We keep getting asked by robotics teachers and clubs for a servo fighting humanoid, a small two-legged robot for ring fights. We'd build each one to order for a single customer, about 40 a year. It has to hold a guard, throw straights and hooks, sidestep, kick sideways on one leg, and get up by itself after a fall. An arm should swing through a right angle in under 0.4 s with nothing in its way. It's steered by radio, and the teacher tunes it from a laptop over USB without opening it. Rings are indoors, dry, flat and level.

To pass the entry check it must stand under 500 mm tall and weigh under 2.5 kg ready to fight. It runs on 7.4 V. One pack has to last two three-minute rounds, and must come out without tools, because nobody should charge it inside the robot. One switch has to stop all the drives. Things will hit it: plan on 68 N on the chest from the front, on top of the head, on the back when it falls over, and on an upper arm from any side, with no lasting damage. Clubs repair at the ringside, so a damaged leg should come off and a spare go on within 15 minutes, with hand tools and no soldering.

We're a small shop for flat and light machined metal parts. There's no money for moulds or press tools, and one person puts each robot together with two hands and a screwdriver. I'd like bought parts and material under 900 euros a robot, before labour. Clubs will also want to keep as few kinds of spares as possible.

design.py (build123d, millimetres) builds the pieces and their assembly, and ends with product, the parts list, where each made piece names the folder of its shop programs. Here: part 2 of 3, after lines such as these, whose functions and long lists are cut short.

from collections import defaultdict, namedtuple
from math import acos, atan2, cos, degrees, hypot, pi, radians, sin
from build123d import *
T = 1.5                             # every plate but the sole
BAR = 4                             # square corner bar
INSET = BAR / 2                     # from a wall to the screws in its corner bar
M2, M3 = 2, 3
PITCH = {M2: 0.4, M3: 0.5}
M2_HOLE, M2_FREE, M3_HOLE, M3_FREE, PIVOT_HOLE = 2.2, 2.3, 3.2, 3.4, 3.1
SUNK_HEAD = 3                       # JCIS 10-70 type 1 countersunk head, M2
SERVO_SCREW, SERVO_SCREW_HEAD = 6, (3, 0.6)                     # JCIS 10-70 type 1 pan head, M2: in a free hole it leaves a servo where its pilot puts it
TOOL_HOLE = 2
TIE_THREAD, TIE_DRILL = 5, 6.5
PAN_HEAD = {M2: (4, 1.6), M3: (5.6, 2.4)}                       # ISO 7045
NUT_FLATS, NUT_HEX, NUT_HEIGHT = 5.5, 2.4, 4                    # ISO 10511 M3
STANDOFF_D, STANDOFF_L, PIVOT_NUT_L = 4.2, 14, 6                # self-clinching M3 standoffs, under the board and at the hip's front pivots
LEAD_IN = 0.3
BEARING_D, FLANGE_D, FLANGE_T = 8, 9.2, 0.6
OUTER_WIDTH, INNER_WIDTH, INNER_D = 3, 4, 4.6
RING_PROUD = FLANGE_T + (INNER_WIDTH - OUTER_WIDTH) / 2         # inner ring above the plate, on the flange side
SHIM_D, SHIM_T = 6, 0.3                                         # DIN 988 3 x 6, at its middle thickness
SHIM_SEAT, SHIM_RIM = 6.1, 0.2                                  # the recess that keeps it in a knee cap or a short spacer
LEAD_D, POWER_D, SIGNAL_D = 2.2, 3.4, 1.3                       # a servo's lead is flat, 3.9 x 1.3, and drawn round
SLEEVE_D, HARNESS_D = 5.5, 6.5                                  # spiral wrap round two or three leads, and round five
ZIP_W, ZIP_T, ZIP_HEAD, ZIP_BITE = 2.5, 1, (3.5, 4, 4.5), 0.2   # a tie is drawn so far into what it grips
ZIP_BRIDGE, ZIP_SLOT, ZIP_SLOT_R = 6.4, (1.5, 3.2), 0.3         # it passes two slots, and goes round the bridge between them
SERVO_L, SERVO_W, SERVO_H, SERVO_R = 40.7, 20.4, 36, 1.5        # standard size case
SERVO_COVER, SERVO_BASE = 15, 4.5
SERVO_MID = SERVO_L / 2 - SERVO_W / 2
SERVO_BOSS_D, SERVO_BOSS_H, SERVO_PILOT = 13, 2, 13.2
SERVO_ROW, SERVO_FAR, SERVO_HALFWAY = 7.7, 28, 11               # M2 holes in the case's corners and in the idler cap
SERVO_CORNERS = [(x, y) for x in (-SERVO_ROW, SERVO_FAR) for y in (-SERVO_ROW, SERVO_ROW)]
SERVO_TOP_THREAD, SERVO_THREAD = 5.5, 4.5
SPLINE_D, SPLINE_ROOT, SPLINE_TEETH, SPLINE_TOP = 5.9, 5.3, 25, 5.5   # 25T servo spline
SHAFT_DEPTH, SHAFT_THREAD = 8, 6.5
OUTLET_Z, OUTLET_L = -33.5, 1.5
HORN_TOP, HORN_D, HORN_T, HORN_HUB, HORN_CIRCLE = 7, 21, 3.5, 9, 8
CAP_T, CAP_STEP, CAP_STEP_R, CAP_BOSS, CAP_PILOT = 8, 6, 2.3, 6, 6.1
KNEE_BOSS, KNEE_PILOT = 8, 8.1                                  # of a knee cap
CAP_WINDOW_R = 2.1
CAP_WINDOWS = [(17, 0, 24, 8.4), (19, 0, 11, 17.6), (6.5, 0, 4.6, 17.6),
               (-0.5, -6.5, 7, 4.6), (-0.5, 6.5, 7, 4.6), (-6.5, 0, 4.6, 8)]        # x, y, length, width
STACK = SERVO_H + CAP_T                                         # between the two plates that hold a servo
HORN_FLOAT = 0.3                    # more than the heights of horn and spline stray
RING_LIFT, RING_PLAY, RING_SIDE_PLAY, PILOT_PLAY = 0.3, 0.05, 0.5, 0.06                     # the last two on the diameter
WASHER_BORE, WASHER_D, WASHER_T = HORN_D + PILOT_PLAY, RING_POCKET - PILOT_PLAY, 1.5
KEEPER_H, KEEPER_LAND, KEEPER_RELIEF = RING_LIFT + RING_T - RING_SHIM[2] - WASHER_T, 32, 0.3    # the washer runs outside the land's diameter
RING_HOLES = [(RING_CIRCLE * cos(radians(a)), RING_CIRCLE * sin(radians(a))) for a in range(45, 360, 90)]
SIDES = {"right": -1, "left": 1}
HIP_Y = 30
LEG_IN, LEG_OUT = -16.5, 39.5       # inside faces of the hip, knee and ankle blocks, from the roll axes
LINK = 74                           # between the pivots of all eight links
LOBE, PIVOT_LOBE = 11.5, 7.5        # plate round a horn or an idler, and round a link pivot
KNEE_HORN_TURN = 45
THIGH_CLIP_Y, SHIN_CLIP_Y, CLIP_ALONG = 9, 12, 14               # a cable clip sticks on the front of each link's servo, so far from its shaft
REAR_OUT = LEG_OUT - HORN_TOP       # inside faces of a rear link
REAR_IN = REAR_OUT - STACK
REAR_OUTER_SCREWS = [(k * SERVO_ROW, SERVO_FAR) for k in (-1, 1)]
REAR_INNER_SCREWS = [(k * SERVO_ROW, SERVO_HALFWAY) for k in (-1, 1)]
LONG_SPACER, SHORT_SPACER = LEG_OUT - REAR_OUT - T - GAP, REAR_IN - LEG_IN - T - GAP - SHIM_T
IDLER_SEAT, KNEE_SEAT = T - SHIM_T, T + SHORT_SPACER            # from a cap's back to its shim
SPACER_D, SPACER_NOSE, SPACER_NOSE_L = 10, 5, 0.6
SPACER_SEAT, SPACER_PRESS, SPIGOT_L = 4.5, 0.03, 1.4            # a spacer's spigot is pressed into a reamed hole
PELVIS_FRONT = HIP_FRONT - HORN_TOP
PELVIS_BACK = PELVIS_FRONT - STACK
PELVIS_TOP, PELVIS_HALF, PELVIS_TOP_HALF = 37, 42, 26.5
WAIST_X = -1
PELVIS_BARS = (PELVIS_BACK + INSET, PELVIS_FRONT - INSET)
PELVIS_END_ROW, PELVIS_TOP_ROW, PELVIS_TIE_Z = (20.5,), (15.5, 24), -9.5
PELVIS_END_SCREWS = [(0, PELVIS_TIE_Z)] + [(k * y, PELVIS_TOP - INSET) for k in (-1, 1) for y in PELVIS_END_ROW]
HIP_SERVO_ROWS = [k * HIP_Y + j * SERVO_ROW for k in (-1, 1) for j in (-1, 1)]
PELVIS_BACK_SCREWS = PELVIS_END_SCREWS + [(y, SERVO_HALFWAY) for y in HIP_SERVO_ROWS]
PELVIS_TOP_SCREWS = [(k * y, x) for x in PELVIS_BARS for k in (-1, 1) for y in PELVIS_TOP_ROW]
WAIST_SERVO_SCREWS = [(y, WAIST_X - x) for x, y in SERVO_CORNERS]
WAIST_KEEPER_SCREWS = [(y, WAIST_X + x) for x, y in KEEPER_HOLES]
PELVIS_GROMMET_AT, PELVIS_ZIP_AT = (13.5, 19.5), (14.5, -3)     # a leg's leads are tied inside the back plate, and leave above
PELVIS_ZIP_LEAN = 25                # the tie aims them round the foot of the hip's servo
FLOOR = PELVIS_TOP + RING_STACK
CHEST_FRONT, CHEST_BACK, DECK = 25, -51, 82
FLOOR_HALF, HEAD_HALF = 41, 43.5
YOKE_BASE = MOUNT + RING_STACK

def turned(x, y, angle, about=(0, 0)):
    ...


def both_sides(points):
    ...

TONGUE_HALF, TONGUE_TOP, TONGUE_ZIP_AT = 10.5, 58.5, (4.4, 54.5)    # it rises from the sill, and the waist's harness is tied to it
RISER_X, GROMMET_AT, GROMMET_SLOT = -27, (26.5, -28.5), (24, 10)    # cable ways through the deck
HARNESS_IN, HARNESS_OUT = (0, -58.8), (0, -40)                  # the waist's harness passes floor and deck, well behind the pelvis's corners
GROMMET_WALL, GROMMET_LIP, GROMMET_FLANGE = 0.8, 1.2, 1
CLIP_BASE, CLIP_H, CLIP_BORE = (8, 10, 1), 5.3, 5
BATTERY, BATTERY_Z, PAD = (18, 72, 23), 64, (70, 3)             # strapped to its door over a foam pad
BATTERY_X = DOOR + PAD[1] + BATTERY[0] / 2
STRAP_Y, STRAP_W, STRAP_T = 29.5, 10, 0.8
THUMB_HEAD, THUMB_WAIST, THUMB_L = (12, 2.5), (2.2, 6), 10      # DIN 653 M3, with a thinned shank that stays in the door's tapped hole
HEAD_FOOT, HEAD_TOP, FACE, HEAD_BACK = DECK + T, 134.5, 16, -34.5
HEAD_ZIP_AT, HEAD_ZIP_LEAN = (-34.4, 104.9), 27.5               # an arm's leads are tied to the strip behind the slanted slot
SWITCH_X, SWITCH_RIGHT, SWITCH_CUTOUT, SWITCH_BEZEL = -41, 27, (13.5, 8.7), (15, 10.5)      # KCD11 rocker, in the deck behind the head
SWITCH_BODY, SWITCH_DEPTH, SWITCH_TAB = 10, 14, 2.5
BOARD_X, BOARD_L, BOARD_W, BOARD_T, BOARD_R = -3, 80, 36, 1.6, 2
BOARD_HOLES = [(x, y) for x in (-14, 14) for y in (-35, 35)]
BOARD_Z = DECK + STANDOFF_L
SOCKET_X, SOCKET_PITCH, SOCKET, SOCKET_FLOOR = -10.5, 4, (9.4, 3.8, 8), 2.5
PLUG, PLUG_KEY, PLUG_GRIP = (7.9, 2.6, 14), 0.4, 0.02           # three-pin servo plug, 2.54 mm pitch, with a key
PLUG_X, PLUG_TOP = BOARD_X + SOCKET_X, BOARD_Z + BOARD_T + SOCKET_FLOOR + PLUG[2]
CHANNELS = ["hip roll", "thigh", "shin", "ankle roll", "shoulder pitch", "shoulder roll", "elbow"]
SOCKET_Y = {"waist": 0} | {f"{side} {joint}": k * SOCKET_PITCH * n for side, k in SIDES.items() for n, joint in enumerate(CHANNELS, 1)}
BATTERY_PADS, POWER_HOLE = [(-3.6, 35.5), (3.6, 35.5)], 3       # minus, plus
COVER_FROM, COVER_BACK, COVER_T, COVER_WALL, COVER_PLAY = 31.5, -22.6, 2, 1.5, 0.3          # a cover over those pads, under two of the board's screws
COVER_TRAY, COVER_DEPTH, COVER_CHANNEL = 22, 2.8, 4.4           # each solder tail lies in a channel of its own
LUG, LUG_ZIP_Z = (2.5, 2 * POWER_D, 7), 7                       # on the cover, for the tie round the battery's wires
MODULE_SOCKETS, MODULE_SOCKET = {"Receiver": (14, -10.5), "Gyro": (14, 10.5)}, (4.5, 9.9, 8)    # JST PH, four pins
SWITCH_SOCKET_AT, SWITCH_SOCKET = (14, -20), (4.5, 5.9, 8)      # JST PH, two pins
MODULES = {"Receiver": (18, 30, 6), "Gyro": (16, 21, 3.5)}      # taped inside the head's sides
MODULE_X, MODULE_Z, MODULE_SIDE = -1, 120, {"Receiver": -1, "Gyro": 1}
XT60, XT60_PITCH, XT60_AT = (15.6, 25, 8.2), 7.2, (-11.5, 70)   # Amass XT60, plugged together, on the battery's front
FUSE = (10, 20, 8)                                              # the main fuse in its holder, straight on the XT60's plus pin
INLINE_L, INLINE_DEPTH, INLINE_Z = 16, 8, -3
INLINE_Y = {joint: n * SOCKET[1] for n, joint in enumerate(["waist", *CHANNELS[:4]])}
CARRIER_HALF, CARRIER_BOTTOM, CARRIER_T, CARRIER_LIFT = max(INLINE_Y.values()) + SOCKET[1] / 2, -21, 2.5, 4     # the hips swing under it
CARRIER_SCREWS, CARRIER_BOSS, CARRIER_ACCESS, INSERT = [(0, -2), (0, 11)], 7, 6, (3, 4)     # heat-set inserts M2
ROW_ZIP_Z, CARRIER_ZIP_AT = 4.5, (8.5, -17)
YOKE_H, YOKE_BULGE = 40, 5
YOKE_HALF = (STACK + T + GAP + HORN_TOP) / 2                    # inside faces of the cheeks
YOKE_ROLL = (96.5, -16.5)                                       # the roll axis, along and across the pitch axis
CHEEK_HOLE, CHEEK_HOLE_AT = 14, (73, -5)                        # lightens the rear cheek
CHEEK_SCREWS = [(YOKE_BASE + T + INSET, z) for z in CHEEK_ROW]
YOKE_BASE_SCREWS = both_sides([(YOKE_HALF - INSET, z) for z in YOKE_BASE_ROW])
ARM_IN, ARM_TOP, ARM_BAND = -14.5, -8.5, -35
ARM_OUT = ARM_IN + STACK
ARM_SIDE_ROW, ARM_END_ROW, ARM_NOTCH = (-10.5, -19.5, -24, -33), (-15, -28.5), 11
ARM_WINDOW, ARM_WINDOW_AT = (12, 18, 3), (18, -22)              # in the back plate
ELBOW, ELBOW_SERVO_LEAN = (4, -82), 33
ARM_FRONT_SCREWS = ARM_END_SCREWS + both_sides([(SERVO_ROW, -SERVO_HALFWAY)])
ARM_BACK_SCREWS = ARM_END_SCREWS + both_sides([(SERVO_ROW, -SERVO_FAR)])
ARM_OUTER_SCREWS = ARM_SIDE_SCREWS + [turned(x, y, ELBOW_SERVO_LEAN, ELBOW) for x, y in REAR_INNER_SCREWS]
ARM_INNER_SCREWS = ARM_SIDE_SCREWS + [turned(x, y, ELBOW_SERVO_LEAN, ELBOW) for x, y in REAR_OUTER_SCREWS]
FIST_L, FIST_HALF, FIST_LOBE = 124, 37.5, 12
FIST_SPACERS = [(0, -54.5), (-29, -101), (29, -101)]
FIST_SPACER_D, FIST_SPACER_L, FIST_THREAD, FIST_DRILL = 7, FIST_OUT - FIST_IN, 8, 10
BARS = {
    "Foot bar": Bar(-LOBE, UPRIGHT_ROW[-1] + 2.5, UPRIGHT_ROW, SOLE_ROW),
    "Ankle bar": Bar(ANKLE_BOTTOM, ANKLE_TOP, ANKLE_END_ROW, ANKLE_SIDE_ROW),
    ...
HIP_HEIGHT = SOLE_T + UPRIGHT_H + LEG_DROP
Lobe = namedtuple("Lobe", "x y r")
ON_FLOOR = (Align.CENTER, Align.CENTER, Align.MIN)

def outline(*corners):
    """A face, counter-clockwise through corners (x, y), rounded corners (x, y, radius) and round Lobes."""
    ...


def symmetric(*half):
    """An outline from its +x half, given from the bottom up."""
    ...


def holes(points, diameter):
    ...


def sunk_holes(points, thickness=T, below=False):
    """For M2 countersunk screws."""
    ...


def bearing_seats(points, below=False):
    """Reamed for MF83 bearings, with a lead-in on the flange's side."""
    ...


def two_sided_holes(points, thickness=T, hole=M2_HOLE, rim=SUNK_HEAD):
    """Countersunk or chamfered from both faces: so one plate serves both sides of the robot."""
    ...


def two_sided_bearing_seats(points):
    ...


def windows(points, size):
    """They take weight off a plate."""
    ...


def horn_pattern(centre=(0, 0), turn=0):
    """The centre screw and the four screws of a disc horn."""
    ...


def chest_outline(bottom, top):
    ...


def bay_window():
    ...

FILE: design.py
def make_controller_board():
    with BuildPart() as board:
        with BuildSketch():
            RectangleRounded(BOARD_W, BOARD_L, BOARD_R)
        extrude(amount=BOARD_T)
        holes(BOARD_HOLES, M3_HOLE)
        holes(BATTERY_PADS, POWER_HOLE)
    return board.part


def make_solder_cover():
    """It slides over the board's edge, in the board's coordinates, and shuts in the two joints of the battery's wires."""
    edge, top = BOARD_L / 2 + COVER_PLAY, BOARD_T + COVER_T
    bottom, outer = -COVER_DEPTH - COVER_WALL, edge + COVER_WALL
    screws = [point for point in BOARD_HOLES if point[1] > 0]
    with BuildPart() as cover:
        with BuildSketch(Plane.XY.offset(BOARD_T)):
            add(outline((COVER_BACK, COVER_FROM), (BOARD_W / 2, COVER_FROM, BOARD_R), (BOARD_W / 2, outer), (COVER_BACK, outer)))
        extrude(amount=COVER_T)
        with BuildSketch(Plane.YZ):
            add(outline((COVER_FROM, bottom), (outer, bottom), (outer, BOARD_T), (edge, BOARD_T), (edge, -COVER_PLAY), (COVER_FROM, -COVER_PLAY)))
        extrude(amount=COVER_TRAY / 2, both=True)
        with BuildSketch(Plane.XY.offset(-COVER_DEPTH)):
            for x, y in BATTERY_PADS:
                SlotCenterPoint((x, COVER_FROM), (x, y), COVER_CHANNEL)
        extrude(amount=top + COVER_DEPTH, mode=Mode.SUBTRACT)
        with Locations((COVER_BACK + LUG[0] / 2, screws[0][1], top)):
            Box(*LUG, align=ON_FLOOR)
        holes(screws, M3_FREE)
    return cover.part


# ================================================================ arm
def make_yoke_base():
    half = YOKE_HALF + T
    with BuildPart() as plate:
        extrude(symmetric((half, -YOKE_H / 2), (half + YOKE_BULGE, 0, 60), (half, YOKE_H / 2)), T)
        holes(horn_pattern()[1:], M3_FREE)
        sunk_holes(YOKE_BASE_SCREWS)
        sunk_holes(RING_HOLES, below=True)
    return plate.part


def cheek_outline():
    root = YOKE_BASE + T
    return outline((root, -YOKE_H / 2), Lobe(*YOKE_ROLL, LOBE), (root + BAR, YOKE_H / 2, 2), (root, YOKE_H / 2))


def make_front_cheek():
    with BuildPart() as plate:
        extrude(cheek_outline(), T)
        two_sided_bearing_seats([YOKE_ROLL])
        two_sided_holes(CHEEK_SCREWS)
    return plate.part


def make_rear_cheek():
    with BuildPart() as plate:
        extrude(cheek_outline(), T)
        holes(horn_pattern(YOKE_ROLL), M3_HOLE)
        holes([CHEEK_HOLE_AT], CHEEK_HOLE)
        two_sided_holes(CHEEK_SCREWS)
    return plate.part


def make_arm_front():
    inner, outer = ARM_IN - T, ARM_OUT + T
    with BuildPart() as plate:
        with BuildSketch():
            add(outline((inner, ARM_BAND), (outer, ARM_BAND), (outer, ARM_TOP), (inner, ARM_TOP)))
            Circle(ARM_NOTCH, mode=Mode.SUBTRACT)
        extrude(amount=T)
        holes(both_sides([(SERVO_ROW, -SERVO_FAR)]), TOOL_HOLE)
        two_sided_holes(ARM_FRONT_SCREWS)
    return plate.part


def make_arm_back():
    inner, outer = ARM_IN - T, ARM_OUT + T
    with BuildPart() as plate:
        with BuildSketch():
            add(outline((inner, ARM_BAND), (outer, ARM_BAND), (outer, ARM_TOP), (15, ARM_TOP, 4), Lobe(0, 0, SERVO_W / 2), (inner, ARM_TOP, 2)))
            add(windows([ARM_WINDOW_AT], ARM_WINDOW), mode=Mode.SUBTRACT)
        extrude(amount=T)
        holes([(0, 0)], SERVO_PILOT)
        two_sided_holes(ARM_BACK_SCREWS)
    return plate.part


def arm_side_outline():
    half = STACK / 2
    return outline((half, ARM_TOP), (-half, ARM_TOP), (-half, -62.5, 2), Lobe(*ELBOW, LOBE), (half, -75, 5))


def make_arm_outer():
    with BuildPart() as plate:
        extrude(arm_side_outline(), T)
        holes([ELBOW], CAP_PILOT)
        holes([turned(SERVO_ROW, SERVO_FAR, ELBOW_SERVO_LEAN, ELBOW)], TOOL_HOLE)
        two_sided_holes(ARM_OUTER_SCREWS)
    return plate.part


def make_arm_inner():
    with BuildPart() as plate:
        extrude(arm_side_outline(), T)
        holes([ELBOW], SERVO_PILOT)
        two_sided_holes(ARM_INNER_SCREWS)
    return plate.part


def fist_sketch():
    with BuildSketch() as sketch:
        add(symmetric((24, -FIST_L, 14), (FIST_HALF, -116, 10), (FIST_HALF, -83, 10), (15.5, -46, 65), Lobe(0, 0, FIST_LOBE)))
        add(symmetric(Lobe(14, -100, 6.5), Lobe(0, -77, 6.5)), mode=Mode.SUBTRACT)
    return sketch.sketch


def make_fist_outer():
    with BuildPart() as plate:
        extrude(fist_sketch(), T)
        bearing_seats([(0, 0)])
        holes(FIST_SPACERS, M3_HOLE)
    return plate.part


def make_fist_inner():
    with BuildPart() as plate:
        extrude(fist_sketch(), T)
        holes(horn_pattern() + FIST_SPACERS, M3_HOLE)
    return plate.part


def make_fist_spacer():
    with BuildPart() as spacer:
        Cylinder(FIST_SPACER_D / 2, FIST_SPACER_L, align=ON_FLOOR)
        chamfer(spacer.edges().filter_by(GeomType.CIRCLE), LEAD_IN)
        end_holes(FIST_SPACER_L, M3, FIST_THREAD, FIST_DRILL)
    return spacer.part


# ================================================================ bars, spacers and the idler cap
def end_holes(length, thread, tapped, drilled):
    with Locations(Rot(180, 0, 0), Pos(0, 0, length)):
        CounterBoreHole((thread - PITCH[thread]) / 2, thread / 2, tapped, drilled)


def corner_bar(name):
    start, end, first, second = BARS[name]
    with BuildPart() as bar:
        Box(BAR, BAR, end - start, align=ON_FLOOR)
        with Locations(*[Pos(0, 0, z - start) * Rot(0, 90, 0) for z in first], *[Pos(0, 0, z - start) * Rot(90, 0, 0) for z in second]):
            Hole(M2 / 2, depth=BAR)
    return bar.part


def make_pelvis_tie():
    with BuildPart() as bar:
        Box(BAR, BAR, STACK, align=ON_FLOOR)
        end_holes(STACK, M2, TIE_THREAD, TIE_DRILL)
    return bar.part


def make_foot_bar():
    return corner_bar("Foot bar")


def make_ankle_bar():
    return corner_bar("Ankle bar")


def make_link_bar():
    return corner_bar("Link bar")


def make_knee_bar():
    return corner_bar("Knee bar")


def make_hip_outer_bar():
    return corner_bar("Hip outer bar")


def make_hip_inner_bar():
    return corner_bar("Hip inner bar")


def make_pelvis_bar():
    return corner_bar("Pelvis bar")


def make_floor_bar():
    return corner_bar("Floor bar")


def make_deck_bar():
    return corner_bar("Deck bar")


def make_post_bar():
    return corner_bar("Post bar")


def make_mount_bar():
    return corner_bar("Mount bar")


def make_head_bar():
    return corner_bar("Head bar")


def make_yoke_bar():
    return corner_bar("Yoke bar")


def make_arm_bar():
    return corner_bar("Arm bar")


def pivot_spacer(*front):
    """Its spigot is pressed into a block's side (z = 0). front: its profile from the rim to the hole."""
    bore, spigot = PIVOT_HOLE / 2, (SPACER_SEAT + SPACER_PRESS) / 2
    with BuildPart() as spacer:
        with BuildSketch(Plane.XZ):
            add(outline((bore, -SPIGOT_L), (spigot - LEAD_IN, -SPIGOT_L), (spigot, LEAD_IN - SPIGOT_L), (spigot, 0), (SPACER_D / 2, 0), *front, (bore, front[-1][1])))
        revolve(axis=Axis.Z)
    return spacer.part


def make_long_spacer():
    """Its conical nose touches only the bearing's inner ring."""
    rim, nose, shoulder = SPACER_D / 2, SPACER_NOSE / 2, LONG_SPACER - SPACER_NOSE_L
    return pivot_spacer((rim, shoulder - LEAD_IN), (rim - LEAD_IN, shoulder), (nose + SPACER_NOSE_L, shoulder), (nose, LONG_SPACER))


def make_short_spacer():
    """The shim lies in its recess."""
    rim, face = SPACER_D / 2, SHORT_SPACER + SHIM_RIM
    return pivot_spacer((rim, face - LEAD_IN), (rim - LEAD_IN, face), (SHIM_SEAT / 2, face), (SHIM_SEAT / 2, SHORT_SPACER))


def servo_section():
    with BuildSketch() as sketch:
        with Locations((SERVO_MID, 0)):
            RectangleRounded(SERVO_L, SERVO_W, SERVO_R)
    return sketch.sketch


def idler_cap(boss, seat, rim=0):
    """Screwed under a servo (z = 0), it carries the pivot opposite the horn. The shim lies on its boss."""
    reach = 2 * SERVO_R + CAP_STEP_R
    with BuildPart() as cap:
        extrude(servo_section(), CAP_T)
        with Locations((0, 0, CAP_T)):
            Cylinder(boss / 2, seat + rim, align=ON_FLOOR)
        chamfer(cap.edges().group_by(Axis.Z)[-1], LEAD_IN)
        if rim:
            with Locations((0, 0, CAP_T + seat + rim)):
                Hole(SHIM_SEAT / 2, depth=rim)
        with BuildSketch(Plane.XY.offset(CAP_T)):       # steps for the heads of the corner screws
            with Locations(*[(x + reach * (1 if x > 0 else -1), y + reach * (1 if y > 0 else -1)) for x, y in SERVO_CORNERS]):
                RectangleRounded(2 * (reach + CAP_STEP_R), 2 * (reach + CAP_STEP_R), CAP_STEP_R)
        extrude(amount=-CAP_STEP, mode=Mode.SUBTRACT)
        with BuildSketch():
            for x, y, length, width in CAP_WINDOWS:
                with Locations((x, y)):
                    RectangleRounded(length, width, CAP_WINDOW_R)
        extrude(amount=CAP_T, mode=Mode.SUBTRACT)
        with Locations(*SERVO_CORNERS):
            Hole(M2_HOLE / 2)
        with Locations((SERVO_HALFWAY, -SERVO_ROW), (SERVO_HALFWAY, SERVO_ROW)):
            Hole(M2 / 2)
        Hole(M3 / 2)
    return cap.part


def make_idler_cap():
    """Its boss ends inside the plate, whose hole keeps the shim."""
    return idler_cap(CAP_BOSS, IDLER_SEAT)


def make_knee_cap():
    """Its longer boss reaches the bearing in the knee's inner plate."""
    return idler_cap(KNEE_BOSS, KNEE_SEAT, SHIM_RIM)


# ================================================================ bought parts
def spline_section():
    return outline(*[turned((SPLINE_ROOT if k % 2 else SPLINE_D) / 2, 0, k * 180 / SPLINE_TEETH) for k in range(2 * SPLINE_TEETH)])


def make_servo_gear_case():
    with BuildPart() as case:
        extrude(servo_section(), -SERVO_COVER)
        Cylinder(SERVO_BOSS_D / 2, SERVO_BOSS_H, align=ON_FLOOR)
        chamfer(case.edges().group_by(Axis.Z)[-1], LEAD_IN)
        Hole(SPLINE_D / 2 + 0.05, depth=SHAFT_DEPTH)
        with Locations(*SERVO_CORNERS):
            Hole(M2 / 2, depth=SERVO_TOP_THREAD)
    return case.part


def make_servo_middle_case():
    with BuildPart() as case:
        extrude(Pos(0, 0, -SERVO_COVER) * servo_section(), SERVO_COVER + SERVO_BASE - SERVO_H)
    return case.part


def make_servo_bottom_case():
    with BuildPart() as case:
        extrude(Pos(0, 0, -SERVO_H) * servo_section(), SERVO_BASE)
        with Locations((-SERVO_W / 2, 0, OUTLET_Z)):
            Box(2 * OUTLET_L, 6, 3.5)
        with Locations(*[(x, y, -SERVO_H) for x, y in SERVO_CORNERS]):
            Hole(M2 / 2, depth=SERVO_THREAD)
    return case.part


def make_servo_output():
    with BuildPart() as shaft:
        with Locations((0, 0, -SHAFT_DEPTH)):
            Cylinder(SPLINE_D / 2, SHAFT_DEPTH + SERVO_BOSS_H, align=ON_FLOOR)
        extrude(Pos(0, 0, SERVO_BOSS_H) * spline_section(), SPLINE_TOP - SERVO_BOSS_H)
        with Locations((0, 0, SPLINE_TOP)):
            Hole(M3 / 2, depth=SHAFT_THREAD)
    return shaft.part


def make_servo_horn():
    hub = SERVO_BOSS_H + LEAD_IN
    with BuildPart() as horn:
        with Locations((0, 0, HORN_TOP - HORN_T)):
            Cylinder(HORN_D / 2, HORN_T, align=ON_FLOOR)
        with Locations((0, 0, hub)):
            Cylinder(HORN_HUB / 2, HORN_TOP - hub, align=ON_FLOOR)
        extrude(spline_section(), SPLINE_TOP, mode=Mode.SUBTRACT)
        with PolarLocations(HORN_CIRCLE, 4):
            Hole(M3 / 2)
        Hole(M3_HOLE / 2)
    return horn.part


def make_bearing_outer_ring():
    with BuildPart() as ring:
        Cylinder(FLANGE_D / 2, FLANGE_T, align=ON_FLOOR)
        with Locations((0, 0, FLANGE_T - OUTER_WIDTH)):
            Cylinder(BEARING_D / 2, OUTER_WIDTH, align=ON_FLOOR)
        Hole(INNER_D / 2 + 0.05)
    return ring.part


def make_bearing_inner_ring():
    with BuildPart() as ring:
        with Locations((0, 0, RING_PROUD - INNER_WIDTH)):
            Cylinder(INNER_D / 2, INNER_WIDTH, align=ON_FLOOR)
        Hole(M3 / 2)
    return ring.part


def cross_recess(top, span, depth):
    with Locations(Pos(0, 0, top), Pos(0, 0, top) * Rot(0, 0, 90)):
        Box(span, span / 4, 2 * depth, mode=Mode.SUBTRACT)


def sunk_screw(length):
    with BuildPart() as screw:
        with BuildSketch(Plane.XZ):
            add(outline((0, -length), (M2 / 2, -length), (M2 / 2, (M2 - SUNK_HEAD) / 2), (SUNK_HEAD / 2, 0), (0, 0)))
        revolve(axis=Axis.Z)
        cross_recess(0, 1.8, 0.5)
    return screw.part


def pan_screw(thread, length):
    head, height = PAN_HEAD[thread]
    with BuildPart() as screw:
        with BuildSketch(Plane.XZ):
            add(outline((0, -length), (thread / 2, -length), (thread / 2, 0), (head / 2, 0), (head / 2, height, 0.55 * height), (0, height)))
        revolve(axis=Axis.Z)
        cross_recess(height, thread, height / 2)
    return screw.part


def make_servo_screw():
    head, height = SERVO_SCREW_HEAD
    with BuildPart() as screw:
        with BuildSketch(Plane.XZ):
            add(outline((0, -SERVO_SCREW), (M2 / 2, -SERVO_SCREW), (M2 / 2, 0), (head / 2, 0), (head / 2, height, height / 2), (0, height)))
        revolve(axis=Axis.Z)
        cross_recess(height, 1.8, 0.5)
    return screw.part


def shim(bore, diameter, thickness):
    """A punched ring's hole is a little over size, and its rim a little under."""
    with BuildPart() as ring:
        Cylinder(diameter / 2 - 0.05, thickness, align=ON_FLOOR)
        Hole(bore / 2 + 0.05)
    return ring.part


def make_lock_nut():
    with BuildPart() as nut:
        with BuildSketch():
            RegularPolygon(NUT_FLATS / 2, 6, major_radius=False)
        extrude(amount=NUT_HEX)
        Cylinder(NUT_FLATS / 2 - 0.2, NUT_HEIGHT, align=ON_FLOOR)
        Hole(M3 / 2)
    return nut.part


def standoff(length):
    with BuildPart() as post:
        Cylinder(STANDOFF_D / 2, length, align=ON_FLOOR)
        Hole(M3 / 2)
    return post.part


def make_thumb_screw():
    (head, height), (waist, neck) = THUMB_HEAD, THUMB_WAIST
    with BuildPart() as screw:
        with BuildSketch(Plane.XZ):
            add(outline((0, -THUMB_L), (M3 / 2, -THUMB_L), (M3 / 2, -neck), (waist / 2, -neck), (waist / 2, 0), (head / 2, 0), (head / 2, height, 0.5), (0, height)))
        revolve(axis=Axis.Z)
    return screw.part


def make_battery():
    with BuildPart() as pack:
        Box(*BATTERY)
        fillet(pack.edges().filter_by(Axis.Y), 2)
    return pack.part


def make_battery_pad():
    with BuildPart() as pad:
        Box(PAD[0], BATTERY[2], PAD[1], align=ON_FLOOR)
    return pad.part


def make_battery_strap():
    """Round the battery, its pad and the door."""
    depth, height = BATTERY[0] + PAD[1] + T, BATTERY[2]
    with BuildPart() as strap:
        with BuildSketch(Plane.XZ):
            RectangleRounded(depth + 2 * STRAP_T, height + 2 * STRAP_T, STRAP_T)
            Rectangle(depth, height, mode=Mode.SUBTRACT)
        extrude(amount=STRAP_W / 2, both=True)
    return strap.part


def make_grommet():
    """z = 0 is the plate's outer face."""
    length, width = GROMMET_SLOT
    with BuildPart() as grommet:
        with BuildSketch(Plane.XY.offset(GROMMET_FLANGE)):
            SlotOverall(length + 2 * GROMMET_LIP, width + 2 * GROMMET_LIP)
            SlotOverall(length - 2 * GROMMET_WALL, width - 2 * GROMMET_WALL, mode=Mode.SUBTRACT)
        extrude(amount=-T - 2 * GROMMET_FLANGE)
        with BuildSketch():
            SlotOverall(2 * length, 2 * width)
            SlotOverall(length, width, mode=Mode.SUBTRACT)
        extrude(amount=-T, mode=Mode.SUBTRACT)
    return grommet.part

def make_edging_strip():
    """It lines the window in the chest's back, whose inner face is z = 0."""
    with BuildPart() as strip:
        with BuildSketch(Plane.XY.offset(-GROMMET_FLANGE)):
            offset(bay_window(), GROMMET_LIP)
            add(offset(bay_window(), -GROMMET_WALL, mode=Mode.PRIVATE), mode=Mode.SUBTRACT)
        extrude(amount=T + 2 * GROMMET_FLANGE)
        with BuildSketch():
            add(chest_outline(FLOOR, DECK))
            add(bay_window(), mode=Mode.SUBTRACT)
        extrude(amount=T, mode=Mode.SUBTRACT)
    return strip.part


def cable_tie(bridge, thickness, height, radius):
    """Drawn tight round a bridge, whose face is y = 0, and round the leads on it, which run along z. Its tail is cut off."""
    half = bridge / 2
    with BuildPart() as tie:
        with BuildSketch():
            add(symmetric((half + ZIP_T, -thickness - ZIP_T, ZIP_T), (half + ZIP_T, height + ZIP_T, radius + ZIP_T)))
            add(symmetric((half, -thickness), (half, height, radius)), mode=Mode.SUBTRACT)
        extrude(amount=ZIP_W / 2, both=True)
        with Locations((half + ZIP_HEAD[0] / 2, (height + ZIP_T) / 2)):
            Box(*ZIP_HEAD)
    return tie.part


def make_insert():
    with BuildPart() as insert:
        with Locations((0, 0, -INSERT[1])):
            Cylinder(INSERT[0] / 2, INSERT[1], align=ON_FLOOR)
        Hole(M2 / 2)
    return insert.part


def make_cable_clip():
    """It sticks on z = 0, and the cable runs along x."""
    length, _, wall = CLIP_BASE
    with BuildPart() as clip:
        Box(*CLIP_BASE, align=ON_FLOOR)
        with BuildSketch(Plane.YZ):
            Rectangle(3 * wall, CLIP_H, align=(Align.CENTER, Align.MIN))
            with Locations((0, CLIP_H)):
                Circle(CLIP_BORE / 2 + wall)
                Circle(CLIP_BORE / 2, mode=Mode.SUBTRACT)
                Rectangle(0.6 * CLIP_BORE, CLIP_BORE, align=(Align.CENTER, Align.MIN), mode=Mode.SUBTRACT)
        extrude(amount=length / 2, both=True)
    return clip.part


def make_main_switch():
    """The panel's face is z = 0."""
    length, width = (size - 0.2 for size in SWITCH_CUTOUT)
    with BuildPart() as switch:
        Box(*SWITCH_BEZEL, 1.5, align=ON_FLOOR)
        with Locations((0, 0, -SWITCH_BODY)):
            Box(length, width, SWITCH_BODY, align=ON_FLOOR)
        with BuildSketch(Plane.XZ):
            add(outline((-5.5, 1.5), (5.5, 1.5), (5.5, 4), (0, 2.5, 10), (-5.5, 2)))            # rocker
            add(symmetric((length / 2, -6), (length / 2 + 0.6, -T), (length / 2, -T)))          # catches
        extrude(amount=3, both=True)
        with Locations((-SWITCH_TAB, 0, -SWITCH_DEPTH), (SWITCH_TAB, 0, -SWITCH_DEPTH)):
            Box(0.6, 2.8, SWITCH_DEPTH - SWITCH_BODY, align=ON_FLOOR)
    return switch.part


def plug_section(width=PLUG[1]):
    with BuildSketch() as sketch:
        Rectangle(PLUG[0], width)
        with Locations((PLUG[0] / 2, width / 4)):
            Rectangle(2 * PLUG_KEY, width / 2)
    return sketch.sketch


def plug_socket(length, floor):
    with BuildPart() as socket:
        Box(*SOCKET[:2], length, align=ON_FLOOR)
        extrude(Pos(0, 0, floor) * plug_section(PLUG[1] - 2 * PLUG_GRIP), length, mode=Mode.SUBTRACT)
    return socket.part


def make_servo_socket():
    return plug_socket(SOCKET[2], SOCKET_FLOOR)


def make_extension_socket():
    return plug_socket(INLINE_L, INLINE_L - INLINE_DEPTH)


def make_servo_plug():
    with BuildPart() as plug:
        extrude(plug_section(), PLUG[2])
    return plug.part


def make_battery_connector():
    with BuildPart() as pair:
        Box(*XT60, align=ON_FLOOR)
        chamfer(pair.edges().filter_by(Axis.Y).group_by(Axis.X)[0], 2)
    return pair.part


def make_main_fuse():
    with BuildPart() as holder:
        Box(*FUSE)
        fillet(holder.edges().filter_by(Axis.Y), 2)
    return holder.part


def make_module_connector():
    with BuildPart() as pair:
        Box(*MODULE_SOCKET, align=ON_FLOOR)
    return pair.part


def make_switch_connector():
    with BuildPart() as pair:
        Box(*SWITCH_SOCKET, align=ON_FLOOR)
    return pair.part


def potted_module(name):
    with BuildPart() as module:
        Box(*MODULES[name], align=ON_FLOOR)
        fillet(module.edges().filter_by(Axis.Z), 1.5)
    return module.part


def make_receiver():
    return potted_module("Receiver")


def make_gyro():
    return potted_module("Gyro")


# ================================================================ putting it together
X, Y, Z = Vector(1, 0, 0), Vector(0, 1, 0), Vector(0, 0, 1)
PAN_SCREWS = {"Cap screw": (M2, 6), "Stay screw": (M2, 14), "Horn screw": (M3, 5), "Centre screw": (M3, 8), "Pivot screw": (M3, 10),
              "Middle pivot screw": (M3, 12), "Long pivot screw": (M3, 14)}
HANDED = ["Sole", "Front upright", "Rear upright", "Ankle side", "Ankle front", "Ankle back", "Hip front", "Hip back", "Hip side",
          "Shoulder mount", "Box side", "Head side", "Front cheek", "Rear cheek", "Arm front", "Arm back", "Arm outer", "Arm inner"]   # countersunk from both faces, and turned over for the other side
# As each is pulled tight: the bridge's width and thickness, the height of what lies on it, and the band's radius over that
TIES = {"Cable tie": (ZIP_BRIDGE, T, SLEEVE_D - ZIP_BITE, 3), "Harness tie": (ZIP_BRIDGE, T, HARNESS_D - ZIP_BITE, 3),
        "Socket tie": (2 * CARRIER_HALF, CARRIER_T, SOCKET[0], 0), "Battery tie": (LUG[1], LUG[0], POWER_D - ZIP_BITE, 1.6), "Arm tie": (2 * LEAD_D - ZIP_BITE, 0, LEAD_D, 1)}
CLEAR = 160                         # a move that takes a piece out of any sub-assembly

places, bodies = defaultdict(list), defaultdict(list)
order, joins, joints, loops, drives, tools, cables = [], [], [], [], [], [], []
servos, last_ties = {}, []          # those ties are drawn tight when all leads are laid


def numbers(vector):
    return [round(v, 5) for v in vector]


class Link:
    """A body and its frame. On the right side (side = -1) y is turned round, so that it points outward."""

    def __init__(self, body, frame, side=1):
        self.body, self.frame, self.side = body, frame, side

    def then(self, body, shift=(0, 0, 0), roll=0, pitch=0):
        """The next frame: shifted, rolled outward about x, then swung forward about y."""
        x, y, z = shift
        return Link(body, self.frame * Pos(x, y * self.side, z) * Rot(roll * self.side, 0, 0) * Rot(0, -pitch, 0), self.side)

    def at(self, point):
        x, y, z = point
        return (self.frame * Pos(x, y * self.side, z)).position

    def way(self, direction):
        return self.at(direction) - self.frame.position

    def place(self, origin, z_dir, x_dir):
        return Location(Plane(self.at(origin), self.way(x_dir), self.way(z_dir)))


def copy_of(piece, link, place):
    places[piece].append(place)
    bodies[link.body].append(f"{piece}-{len(places[piece])}")
    return bodies[link.body][-1]


def axis_of(place):
    return Plane(place).z_dir


class Plate:
    """A plate in its place: u and v are its sketch's axes in the link's frame, and out is the side of its countersinks."""

    def __init__(self, piece, link, origin, u, v, out, thickness=T):
        self.link, self.thickness = link, thickness
        self.hand = 1 if link.way(u).cross(link.way(v)).dot(link.way(out)) > 0 else -1
        self.place = link.place(origin, out, u * self.hand)
        self.out = axis_of(self.place)
        over = Pos(0, 0, thickness) * Rot(0, 180, 0) if self.hand < 0 and piece in HANDED else Pos(0, 0, 0)
        self.copy = copy_of(piece + " mirrored" * (self.hand < 0 and piece == "Link side"), link, self.place * over)

    def on(self, point, below=False):
        """A place on one of its faces, with z pointing away from the plate."""
        return self.place * Pos(point[0] * self.hand, point[1], 0 if below else self.thickness) * Rot(180 * below, 0, 0)


class Bench:
    """The steps that build one sub-assembly. Each piece is screwed on before the next one comes."""

    def __init__(self, name=None):
        self.name, self.steps = name, []

    def put(self, copies, way, travel=CLEAR):
        """way: the direction that it comes from, or a list of moves from its place outward."""
        how = {"path": [numbers(move) for move in way]} if isinstance(way, list) else {"from": numbers(way), "travel": travel}
        self.steps.append({"put": copies} | (how if self.steps else {}))

    def take(self, bench, way, travel=CLEAR):
        order.append({"group": bench.name, "steps": bench.steps})
        self.put(["@" + bench.name], way, travel)

    def fit(self, piece, link, spots, way=None, travel=CLEAR):
        copies = [copy_of(piece, link, spot) for spot in spots]
        self.put(copies, way or axis_of(spots[0]), travel)
        return copies

    def plate(self, plate, screws=(), bearings=(), below=False, way=None):
        """Pressed in beforehand are bearings: (point, the link that holds the inner ring)."""
        if bearings:
            press = Bench(plate.copy + " with its bearings")
            press.put([plate.copy], plate.out)
            for point, partner in bearings:
                spot = plate.on(point, below)
                rings = [copy_of("Bearing outer ring", plate.link, spot), copy_of("Bearing inner ring", partner, spot)]
                press.put(rings, axis_of(spot))
                joins.append([rings[0], plate.copy, "press"])
            self.take(press, way or plate.out)
        else:
            self.put([plate.copy], way or plate.out)
        if screws:
            self.screw(plate, screws)
        return plate

    def screw(self, plate, points, piece="Plate screw", below=False):
        self.fit(piece, plate.link, [plate.on(point, below) for point in points])

    def servo_screws(self, plate, points):
        """Into a servo's plastic gear case."""
        self.screw(plate, points, "Long plate screw")

    def grommets(self, plate, points, turn=0):
        self.fit("Grommet", plate.link, [plate.on(point) * Rot(0, 0, turn) for point in points])

    def tie(self, piece, link, grip, side, *on):
        """grip: the middle of the bridge's face, the way along the leads, and the way from the bridge to them. side: where the tie's head goes."""
        middle, along, up = (link.way(grip[k]) if k else link.at(grip[k]) for k in range(3))
        across = up.cross(along)
        turn = 1 if across.dot(link.way(side)) > 0 else -1
        tie = copy_of(piece, link, Location(Plane(middle, across * turn, along * turn)))
        self.steps.append({"put": [tie], "in_place": "tied"})
        joins.extend([tie, copy, "tie"] for copy in on)

    def plugs(self, link, socket, spots):
        joins.extend([plug, f"{socket}-{n}", "press"] for n, plug in enumerate(self.fit("Servo plug", link, spots), 1))     # the contacts' springs grip it

    def bars(self, piece, plate, screws, origins, along, first, below=False, way=None):
        """Each is laid on the plate, and takes those of the screws that lie over it. first: the direction of its first row of holes."""
        start, end = BARS[piece][:2]
        for origin in origins:
            spot = plate.link.place(Vector(origin) + along * start, along, first)
            self.fit(piece, plate.link, [spot], way or (plate.out if below else -plate.out))
            heads = {point: (spot.inverse() * plate.on(point, below)).position for point in screws}
            self.screw(plate, [point for point, at in heads.items() if hypot(at.X, at.Y) < BAR + T and 0 < at.Z < end - start], below=below)

    def servo(self, joint, link, partner, origin, out, far, cap="Idler cap", turn=0):
        """The case belongs to link, the output to partner; turn clocks the spline to the holes of the partner's plate."""
        spot = link.place(origin, out, far)
        shaft = Location(Plane(spot.position, partner.way(turn), axis_of(spot)))
        parts = [copy_of(f"Servo {part} case", link, spot) for part in ("gear", "middle", "bottom")] + [copy_of("Servo output", partner, shaft)]
        servos[joint] = {"link": link, "partner": partner, "spot": spot, "shaft": shaft, "by": [parts[0], parts[-1]], "case": parts[1],
                         "horn": shaft * Pos(0, 0, 0 if cap else HORN_FLOAT)}
        if cap:
            capped, base = Bench(f"{joint} servo"), spot * Pos(0, 0, -SERVO_H) * Rot(180, 0, 0)
            capped.put(parts, Z)
            capped.fit(cap, link, [base])
            capped.fit("Cap screw", link, [base * Pos(x, y, CAP_T - CAP_STEP) for x, y in SERVO_CORNERS])
            self.take(capped, -axis_of(spot))
        else:
            self.put(parts, -axis_of(spot))

    def slewing_ring(self, piece, plate, screws, centre, partner, turn):
        """The ring is laid round its keeper, and both go on the servo's plate before the servo does."""
        spot, pair = plate.on(centre), Bench(f"{partner.body} ring")
        pair.fit("Ring keeper", plate.link, [spot * Rot(0, 0, 90)])
        pair.fit(piece, partner, [Location(Plane(spot.position + plate.out * RING_LIFT, partner.way(turn), plate.out))], -plate.out)
        self.take(pair, plate.out)
        self.screw(plate, screws, below=True)

    def horn(self, joint):
        """It goes on the spline so that the middle of the servo's travel is the middle of the joint's range."""
        self.fit("Servo horn", servos[joint]["partner"], [servos[joint]["horn"]])

    def thrust_washer(self, joint):
        """It goes over the horn into the ring's pocket; the shim is picked by the depth that is left there."""
        partner, track = servos[joint]["partner"], servos[joint]["shaft"] * Pos(0, 0, T + KEEPER_H)
        self.fit("Thrust washer", partner, [track])
        self.fit("Ring shim", partner, [track * Pos(0, 0, WASHER_T)])

    def horn_screws(self, joint, centre=True):
        partner, face = servos[joint]["partner"], servos[joint]["horn"] * Pos(0, 0, HORN_TOP + T)
        self.fit("Horn screw", partner, [face * Pos(x, y) for x, y in horn_pattern()[1:]])
        if centre:
            self.fit("Centre screw", partner, [face])

    def on_idler(self, piece, joint, height):
        self.fit(piece, servos[joint]["link"], [servos[joint]["spot"] * Pos(0, 0, -STACK - height) * Rot(180, 0, 0)])

    def idler_shim(self, joint, seat=IDLER_SEAT):
        self.on_idler("Pivot shim", joint, seat)

    def idler_screw(self, joint, seat=IDLER_SEAT):
        self.on_idler("Pivot screw", joint, seat + SHIM_T + INNER_WIDTH)

    def nut(self, block, spot, way):
        """Goes on inside a block, and comes in through its open end."""
        self.fit("Lock nut", block, [spot], [axis_of(spot) * 7, way * CLEAR])

    def front_pivot(self, block, x, z, out, way=None):
        """way: where the lock nut comes from; the hip has its nuts pressed in."""
        y, shimmed = (LEG_OUT, False) if out == Y else (LEG_IN, True)
        wall = block.place((x, y, z), out, Z)
        self.fit("Middle pivot screw" if shimmed and way else "Pivot screw", block, [wall * Pos(0, 0, T + SHIM_T * shimmed + INNER_WIDTH)])
        if way:
            self.nut(block, wall * Rot(180, 0, 0), way)

    def rear_pivot(self, block, x, z, out, way):
        y, length, screw = (LEG_OUT, LONG_SPACER, "Long pivot screw") if out == Y else (LEG_IN, SHORT_SPACER + SHIM_T, "Middle pivot screw")
        wall = block.place((x, y, z), -out, Z)
        self.fit(screw, block, [wall * Pos(0, 0, -T) * Rot(180, 0, 0)])
        self.nut(block, wall * Pos(0, 0, length + INNER_WIDTH), way)


def hinge(name, on, moves, at, axis, limits=None, pose=0):
    """With limits it is driven by the servo of that name."""
    joints.append({"name": name, "type": "hinge", "on": on.body, "moves": moves.body, "at": numbers(at), "axis": numbers(axis)})
    if limits:
        joints[-1]["range"] = [limit - pose for limit in limits]
        drives.append({"joint": name, "by": servos[name]["by"], "rated": 1.2, "peak": 2.45, "speed": 375, "brake": False})     # peak is at stall; rated is half of it


# Supply: the 2S pack, 7.4 V (8.4 V charged; 45 A), feeds the board through an XT60 (30 A, 60 A peak), a 30 A blade fuse on its plus pin, and 14 AWG wires.
#   Servo rail, 7.4 V: about 4.5 A in the crouch, and 15 x 2.3 = 34.5 A (39 A charged) for some tenths of a second if all servos start together.
#   Two P-channel MOSFETs (1.9 milliohms each) switch it, and each servo's socket has a resettable fuse of 2.6 A.
#   Logic rail, 3.3 V, 0.1 A, from the board's AMS1117 behind the main switch. The MOSFETs conduct only while the controller holds them on:
#   so the main switch cuts all drives, and they are dead during a reset or while new firmware is loaded.
#   A divider watches the pack: the buzzer sounds under 6.8 V, and the servo rail is cut when it stays under 6.4 V.
# Each of the 15 servos has its driver and its potentiometer inside. Its three-wire lead (ground, 7.4 V, pulse) runs to its own socket,
#   whose pulse comes from a pin of the ATmega32U4. The arms' leads reach the board; those of legs and pelvis plug into 300 mm extension leads
#   behind the pelvis. Spare length is wound round the case or cut off.
# The receiver (serial) and the gyro (I2C) each have a four-wire lead with 3.3 V. The USB port, for trimming and teaching, faces out through the mouth;
#   a TVS array guards its data lines and VBUS.
# There are no brakes or fans.
LEAD_COLOUR = "#b5271f plastic"
HARNESS_TURN = {"ankle roll": 36, "shin": 324, "thigh": 108, "hip roll": 252, "waist": 180}       # where each lead lies in the wrap
LEG_TURN = {"thigh": 150, "ankle roll": 270, "shin": 30}
# Side by side in the grommets of pelvis and deck, and behind the board
RIBBON_PITCH, LEG_LANES, ARM_LANES = 2.3, {"thigh": 12.2, "shin": 14.4, "ankle roll": 16.5}, {"shoulder pitch": 19, "shoulder roll": 23, "elbow": 26}
CARRIER_FACE = PELVIS_BACK - T - CARRIER_LIFT - CARRIER_T
INLINE_X, INLINE_PLUG_TOP = CARRIER_FACE - SOCKET[0] / 2, INLINE_Z + INLINE_L - INLINE_DEPTH + PLUG[2]
# Where leads are held: the middle of the face that they lie on, their direction, and the way from that face to them
GRIPS = {"arm": (Vector(-11.5, 20, 1.5), Vector(-0.25, 0.1, 1).normalized(), Vector(0, 1, -0.1).normalized()),
         "head": (Vector(HEAD_ZIP_AT[0], HEAD_HALF, HEAD_ZIP_AT[1]), -Z.rotate(Axis.Y, -HEAD_ZIP_LEAN), -Y),
         "shin": (Vector(SERVO_W / 2, SHIN_CLIP_Y, -CLIP_ALONG), Z, X),
         "thigh": (Vector(SERVO_W / 2, THIGH_CLIP_Y, CLIP_ALONG), Z, X),
         "pelvis": (Vector(PELVIS_BACK, *PELVIS_ZIP_AT), Z.rotate(Axis.X, PELVIS_ZIP_LEAN), X),
         "carrier": (Vector(CARRIER_FACE, *CARRIER_ZIP_AT), -Z, -X),
         "chest": (Vector(CHEST_BACK - T, *TONGUE_ZIP_AT), Z, -X),
         "battery": (Vector(BOARD_X + COVER_BACK, BOARD_HOLES[-1][1], BOARD_Z + LUG_ZIP_Z), Z, -X)}


def cable(diameter, finish, route):
    """route: (link, point, direction), in the links' own frames."""
    cables.append({"d": diameter, "finish": finish, "through": [[link.body, numbers(link.at(point)), numbers(link.way(way).normalized())] for link, point, way in route]})


def strand(route, turn, off):
    """The same route for one lead of a bundle, so far off its middle and turned so far round it."""
    last = Vector(route[0][2]).normalized()
    aside, points = last.cross(Y).cross(last).normalized().rotate(Axis((0, 0, 0), last), turn) * off, []
    for link, point, way in route:
        way = Vector(way).normalized()
        if last.cross(way).length > 1e-6:
            aside = aside.rotate(Axis((0, 0, 0), last.cross(way)), last.get_angle(way))
        points.append((link, Vector(point) + aside, way))
        last = way
    return points


def gripped(place, link, height, aside=0, reach=2):
    """Straight through a tie or a clip, so high above its face."""
    middle, along, up = GRIPS[place]
    return [(link, middle + up * height + up.cross(along) * aside + along * (k * reach), along) for k in (-1, 1)]


def torso(body, side):
    return Link(body, Pos(0, 0, HIP_HEIGHT), side)


def lead(joint, link, way, route):
    """From a servo's outlet along route."""
    x, y, z = (link.frame.inverse() * servos[joint]["spot"] * Pos(-SERVO_W / 2 - OUTLET_L, 0, OUTLET_Z)).position
    cable(LEAD_D, LEAD_COLOUR, [(link, (x, y * link.side, z), way), *route])


def half_circle(link, start, end):
    """Up from start, and over and down to end."""
    middle, half = (Vector(start) + Vector(end)) / 2, (Vector(end) - Vector(start)) / 2
    return [(link, middle - half * cos(a) + Z * (half.length * sin(a)), half * sin(a) + Z * (half.length * cos(a))) for a in (k * pi / 4 for k in range(5))]


def into_head(joint, chest, lane):
    """Up behind the board, and over to the plug."""
    return half_circle(chest, (RISER_X - 2, lane, PLUG_TOP), (PLUG_X, abs(SOCKET_Y[joint]), PLUG_TOP))


def inline_plug(channel):
    return INLINE_X, INLINE_Y[channel], INLINE_PLUG_TOP


def waist_loop(side):
    """It hangs free between its two ties, and enters the chest outside the circle of the pelvis's corners. It is 175 long; at 90 degrees it needs 145."""
    pelvis, chest = torso("pelvis", side), torso("chest", side)
    return [*gripped("carrier", pelvis, HARNESS_D / 2), (pelvis, (-66, 24.5, -45.5), (-1, 0.9, 0)), (pelvis, (-86.5, 41, -20), (-0.1, 0, 1)),
            (chest, (-63.5, 7, 31), (0.6, -0.4, 1)), (chest, (HARNESS_IN[1], TONGUE_ZIP_AT[0], FLOOR), (0.2, 0, 1)), *gripped("chest", chest, HARNESS_D / 2, reach=ZIP_W / 2)]


def extension(joint, side):
    """From its socket through the waist's loop, and up the middle of the chest."""
    channel, pelvis, chest = joint.split(" ", 1)[-1], torso("pelvis", side), torso("chest", side)
    lane = abs(SOCKET_Y[joint]) * RIBBON_PITCH / SOCKET_PITCH
    cable(LEAD_D, LEAD_COLOUR, [(pelvis, (INLINE_X, INLINE_Y[channel], INLINE_Z), -Z), *strand(waist_loop(side), HARNESS_TURN[channel], (HARNESS_D - LEAD_D) / 2 - 0.25),
                                (chest, (-50.5, lane, 68.5), (0.9, 0, 1)), (chest, (HARNESS_OUT[1], lane, DECK), (0.4, 0, 1)), *into_head(joint, chest, lane)])


def wrapped(link, far, across, start, rise):
    """One and a half turns round a servo's case, which take up the spare length of its lead."""
    flank, stand_off = SERVO_W / 2 + 1.7, 4
    turn = []
    for end, k in ((SERVO_L - SERVO_W / 2, 1), (-SERVO_W / 2, -1), (SERVO_L - SERVO_W / 2, 1)):
        corner = far * (end - k * 4)
        turn += [(corner - across * k * flank, far * k), (far * (end + k * stand_off), across * k), (corner + across * k * flank, far * -k)]
    return [(link, Vector(start) + point + rise * (n / 6), way) for n, (point, way) in enumerate(turn)]


def wire_leg(side, hip, thigh, knee, shin, ankle):
    pelvis = torso("pelvis", hip.side)
    low = [(shin, (25, 29, -55), (0, 0.2, 1)), *gripped("shin", shin, CLIP_H, reach=CLIP_BASE[0] / 2), (knee, (-2, 26, 1), Z)]
    # From the thigh's clip to the pelvis's tie 121 lie in one wide bow between the link's plates; the straight, spread leg needs 114
    high = [*gripped("thigh", thigh, CLIP_H, reach=CLIP_BASE[0] / 2), (thigh, (12, 18.5, 40), (-0.35, 1, 0.95)),
            (hip, (-14.5, 26, -39.5), (-1.1, -0.3, 0.5)), (hip, (-33, 2, -23), (0, -0.9, 0.4)), *gripped("pelvis", pelvis, SLEEVE_D / 2)]
    starts = {"ankle roll": (ankle, (-0.4, -0.6, 1), [(ankle, (-9, -13, -6), (-0.5, 0.3, 1)), (ankle, (-10, 8, 1), (0.2, 1, -0.1)), *low]),
              "shin": (shin, (0.6, 0.5, 1), [(knee, (-5.5, 8, 1), (0.2, 0.3, 1))]),
              "thigh": (thigh, (1, 0, -0.5), [(thigh, (13.5, 1, -8), (0.6, 0.4, 1))])}
    for channel, (link, way, route) in starts.items():
        over = half_circle(pelvis, (PELVIS_BACK + 3, LEG_LANES[channel], INLINE_PLUG_TOP), inline_plug(channel))
        lead(f"{side} {channel}", link, way, [*route, *strand(high, LEG_TURN[channel], (SLEEVE_D - LEAD_D) / 2 - 0.3), *over])
    lead(f"{side} hip roll", pelvis, (0.6, 0.7, -0.6), [
        (pelvis, (-12, 39, -13), (0.7, 0.8, 0.5)), (pelvis, (-3, 42.5, 2), Z), (pelvis, (-3, 42.5, 26), Z), (pelvis, (-3, 35.5, 33.5), -Y),
        (pelvis, (-18.5, 18, 31), (-1, -0.4, -0.2)), (pelvis, (-36, 14.5, 29), (-1, -0.3, 0)), (pelvis, (-45, 8, 27.5), (-1, -1, -1)), (pelvis, inline_plug("hip roll"), -Z)])
    for channel in CHANNELS[:4]:
        extension(f"{side} {channel}", hip.side)
    cable(SLEEVE_D - 1, "black plastic", low)
    cable(SLEEVE_D, "black plastic", high)
    cable(HARNESS_D, "black plastic", waist_loop(hip.side))


def wire_arm(side, shoulder, arm):
    chest, lane = torso("chest", arm.side), ARM_LANES["shoulder pitch"]
    lead(f"{side} shoulder pitch", shoulder, (-0.8, 0.4, -1), [
        (shoulder, (-12, 26, -11), (0.7, 0.7, -0.5)), (shoulder, (0, 32, -13), (1, 0.3, 0)), *wrapped(shoulder, X, Z, Y * 33, Y * 3.5),
        (chest, (RISER_X + 10, 25, 75), (-1, -0.7, 0)), (chest, (RISER_X - 2, lane, 85), Z), *into_head(f"{side} shoulder pitch", chest, lane)])
    arch = [(arm, (-15, 22, 20), (-0.25, 0.1, 1)), (chest, (-37, 88, 114), (-0.55, -1, 0.4)), (chest, (-61, 52, 114), (-0.5, -1, -0.1))]      # slack for the shoulder
    starts = {"shoulder roll": (1, (-0.5, 0.8, 0.7), [(arm, (5.5, 10.5, 11), (-0.5, 1, -0.9)), (arm, (2.5, 16, -3.5), (-0.6, 0.3, -1)), (arm, (-6, 19.5, -6), (-1, 0.4, 0.5))]),
              "elbow": (-1, (1, -0.2, -0.6), [(arm, (27, 15, -86), (0.2, -0.6, 1)), (arm, (12, 4, -65), (-0.55, 0, 0.85)), (arm, (-1, 14, -42), (-0.4, 0.5, 1))])}
    for channel, (k, way, route) in starts.items():
        aside, lane = k * LEAD_D / 2, ARM_LANES[channel]
        lead(f"{side} {channel}", arm, way, [
            *route, *gripped("arm", arm, LEAD_D / 2, aside), *((link, Vector(point) + X * aside, along) for link, point, along in arch),
            (chest, (-58.5 + aside, 41.5, 113 + aside), (1, -0.9, -0.1)), (chest, (-42, 40.5, 111.5 + aside), (1, 0.1, -0.3)), *gripped("head", chest, SLEEVE_D / 2, aside),
            (chest, (-31.5 + aside, 36, 96 + aside), (0.1, -1, -0.5)), (chest, (-31 + aside, lane + 1.5, 98 + aside), (0.15, -0.7, 1)), *into_head(f"{side} {channel}", chest, lane)])
    cable(SLEEVE_D, "black plastic", arch)
    cable(SLEEVE_D, "black plastic", gripped("head", chest, SLEEVE_D / 2, reach=3))


def wire_body(pelvis, chest):
    right = torso("pelvis", -1)
    lead("waist", pelvis, (1, -0.4, 0), [
        (pelvis, (21, 3, 6), (0.1, 1, 0.4)), (pelvis, (15, 11.5, 9), (-1, 0.5, 0.1)), (pelvis, (4, 14, 9), -X), (pelvis, (-2.5, 14, 15), Z), (pelvis, (4, 14, 21), X),
        (pelvis, (16, 0, 17), (0, -1, -0.1)), (right, (6, 12.3, 15.5), (-1, 0.1, 0)),
        (right, (-26, 12.5, 26), (-1, 0, 0.4)), (right, (-37, 11.5, 28.5), (-1, -0.5, 0)), (right, (-45, 4, 27.5), (-1, -1, -0.9)), (right, inline_plug("waist"), -Z)])
    extension("waist", -1)
    top, face = BOARD_Z + BOARD_T, BATTERY_X + BATTERY[0] / 2
    pin, (middle, height) = face + XT60[2] / 2, XT60_AT
    # The board's two wires lie in a loop in the battery's box, which lets the pack come 55 out on its door
    loop = {-1: [((-55.5, 15.5, 68.5), (0.3, 1, 0.6)), ((-55.5, 38, 68.5), (-0.2, 1, -1)), ((-58, 40.5, 56), (-0.1, -0.3, -1)), ((-58, 31, 48), (0, -1, -0.2)),
                 ((-56, 18.5, 53), (0.4, -0.7, 1)), ((-42, 19, 68), (1, 0.6, 0.7)), ((-30, 29.5, DECK), (-0.1, 0.7, 1))],
            1: [((-61.5, 36.5, 68), (-0.1, 0.8, -1)), ((-62, 38.5, 56), (0, -0.4, -1)), ((-61.5, 28, 48), (0.1, -1, -0.1)),
                ((-58, 14, 55), (0.4, -0.5, 1)), ((-42.5, 15, 68), (1, 0.4, 0.5)), ((-30, 25.5, DECK), (-0.1, 0.7, 1))]}
    for k, colour, (x, y) in zip((-1, 1), ("black plastic", LEAD_COLOUR), BATTERY_PADS):
        z, start, tied = height + k * XT60_PITCH / 2, middle + XT60[1] / 2 + FUSE[1] * (k > 0), gripped("battery", chest, POWER_D / 2, -k * POWER_D / 2)
        foot = tied[-1][1] + Z * (2 + k)
        cable(POWER_D, colour, [(chest, (face, -BATTERY[1] / 2, z), (1, 0.5, 0)), (chest, (pin, middle - XT60[1] / 2, z), Y)])
        cable(POWER_D, colour, [(chest, (pin, start, z), Y), *((chest, point, way) for point, way in loop[k]), *tied,
                                *half_circle(chest, foot, (BOARD_X + x, y, foot.Z)), (chest, (BOARD_X + x, y, top), -Z)])
    x, y, socket = SWITCH_X, -SWITCH_RIGHT, Vector(BOARD_X + SWITCH_SOCKET_AT[0], SWITCH_SOCKET_AT[1], top + SWITCH_SOCKET[2])
    for k in (-1, 1):
        cable(SIGNAL_D, LEAD_COLOUR, [(chest, (x, y + k * SWITCH_TAB, HEAD_FOOT - SWITCH_DEPTH), -Z), (chest, (x + 5, y + k, 64), X), (chest, (x + 10, y + k, 70), Z),
                                      (chest, (RISER_X - 2, y - 6 + k, 92), (0.1, -0.1, 1)), (chest, (-17, y - 6 + k, 111), X), (chest, (3, y + k, 114), (1, 0.5, 0)), (chest, socket + Y * k, -Z)])
    for module, (x, y) in MODULE_SOCKETS.items():
        side = torso("chest", MODULE_SIDE[module])
        cable(SIGNAL_D, "white plastic", [(side, (MODULE_X + 8, HEAD_HALF - MODULES[module][2], MODULE_Z), -Y), (side, (BOARD_X + x - 2, 18, 127), -Y),
                                          (chest, (BOARD_X + x, y, top + MODULE_SOCKET[2]), -Z)])


def build_waist_drive(pelvis, chest):
    bench = Bench("waist drive")
    top = bench.plate(Plate("Pelvis top", pelvis, Z * PELVIS_TOP, Y, X, Z))
    for along in (Y, -Y):
        bench.bars("Pelvis bar", top, PELVIS_TOP_SCREWS, [(x, 0, PELVIS_TOP - INSET) for x in PELVIS_BARS], along, X)
    bench.slewing_ring("Waist ring", top, WAIST_KEEPER_SCREWS, (0, WAIST_X), chest, X)
    bench.servo("waist", pelvis, chest, (WAIST_X, 0, PELVIS_TOP), Z, -X, cap=None, turn=X)
    bench.screw(top, WAIST_SERVO_SCREWS, "Servo screw")
    return bench


def inline_spots(pelvis, depth=0):
    return [pelvis.place((INLINE_X, y, INLINE_Z + depth), Z, -X) for y in sorted({k * y for y in INLINE_Y.values() for k in SIDES.values()})]


def build_pelvis_back(pelvis):
    wall, bench = Bench("pelvis back"), Bench("socket carrier")
    back = wall.plate(Plate("Pelvis back", pelvis, X * PELVIS_BACK, Y, Z, -X))
    wall.grommets(back, both_sides([PELVIS_GROMMET_AT]), 90)
    carrier, = bench.fit("Socket carrier", pelvis, [back.on((0, 0))])
    joins.extend([insert, carrier, "press"] for insert in bench.fit("Insert", pelvis, [back.on(point) * Rot(180, 0, 0) for point in CARRIER_SCREWS]))
    sockets = [bench.fit("Extension socket", pelvis, [spot], -X)[0] for spot in inline_spots(pelvis)]
    joins.extend([socket, carrier, "glue"] for socket in sockets)       # double-sided tape, which holds them until the tie is on
    bench.tie("Socket tie", pelvis, ((CARRIER_FACE, 0, ROW_ZIP_Z), Z, -X), Y, carrier, sockets[0], sockets[-1])
    for side in SIDES.values():
        bench.tie("Harness tie", torso("pelvis", side), GRIPS["carrier"], Y, carrier)
    wall.take(bench, -X)
    wall.screw(back, CARRIER_SCREWS, below=True)
    last_ties.extend(("Cable tie", torso("pelvis", side), GRIPS["pelvis"], -Y, back.copy) for side in SIDES.values())
    return wall, back


def build_pelvis(pelvis, chest, hips):
    bench = Bench("pelvis")
    front = bench.plate(Plate("Pelvis front", pelvis, X * PELVIS_FRONT, Y, Z, X))
    for side, hip in hips.items():
        bench.servo(f"{side} hip roll", pelvis, hip, (PELVIS_FRONT, hip.side * HIP_Y, 0), X, Z, turn=Z)
        bench.servo_screws(front, [(y, SERVO_FAR) for y in HIP_SERVO_ROWS if y * hip.side > 0])
    bench.fit("Pelvis tie", pelvis, [pelvis.place((PELVIS_FRONT, 0, PELVIS_TIE_Z), -X, Y)])
    bench.screw(front, PELVIS_END_SCREWS[:1])
    bench.take(build_waist_drive(pelvis, chest), -X)
    bench.screw(front, PELVIS_END_SCREWS[1:])
    wall, back = build_pelvis_back(pelvis)
    bench.take(wall, -X)
    bench.screw(back, PELVIS_BACK_SCREWS)
    for joint in ("waist", "right hip roll", "left hip roll"):
        bench.horn(joint)
    bench.thrust_washer("waist")
    return bench


def build_rear_link(joint, link, knee, block, along):
    """link's origin is the servo's axis, and along points to its other pivot, in block."""
    bench = Bench(joint + " rear link")
    outer = bench.plate(Plate("Rear link outer", link, Y * REAR_OUT, X, along, Y), bearings=[((0, LINK), block)], below=True)
    bench.servo(joint, link, knee, Y * REAR_OUT, Y, along, "Knee cap", X.rotate(Axis.Y, KNEE_HORN_TURN))
    bench.servo_screws(outer, REAR_OUTER_SCREWS)
    bench.plate(Plate("Rear link inner", link, Y * REAR_IN, X, along, -Y), REAR_INNER_SCREWS, [((0, LINK), block)], below=True)
    middle, way, up = GRIPS[joint.split()[-1]]
    joins.append([*bench.fit("Cable clip", link, [link.place(middle, up, way)]), servos[joint]["case"], "glue"])      # its own adhesive base
    bench.horn(joint)
    return bench
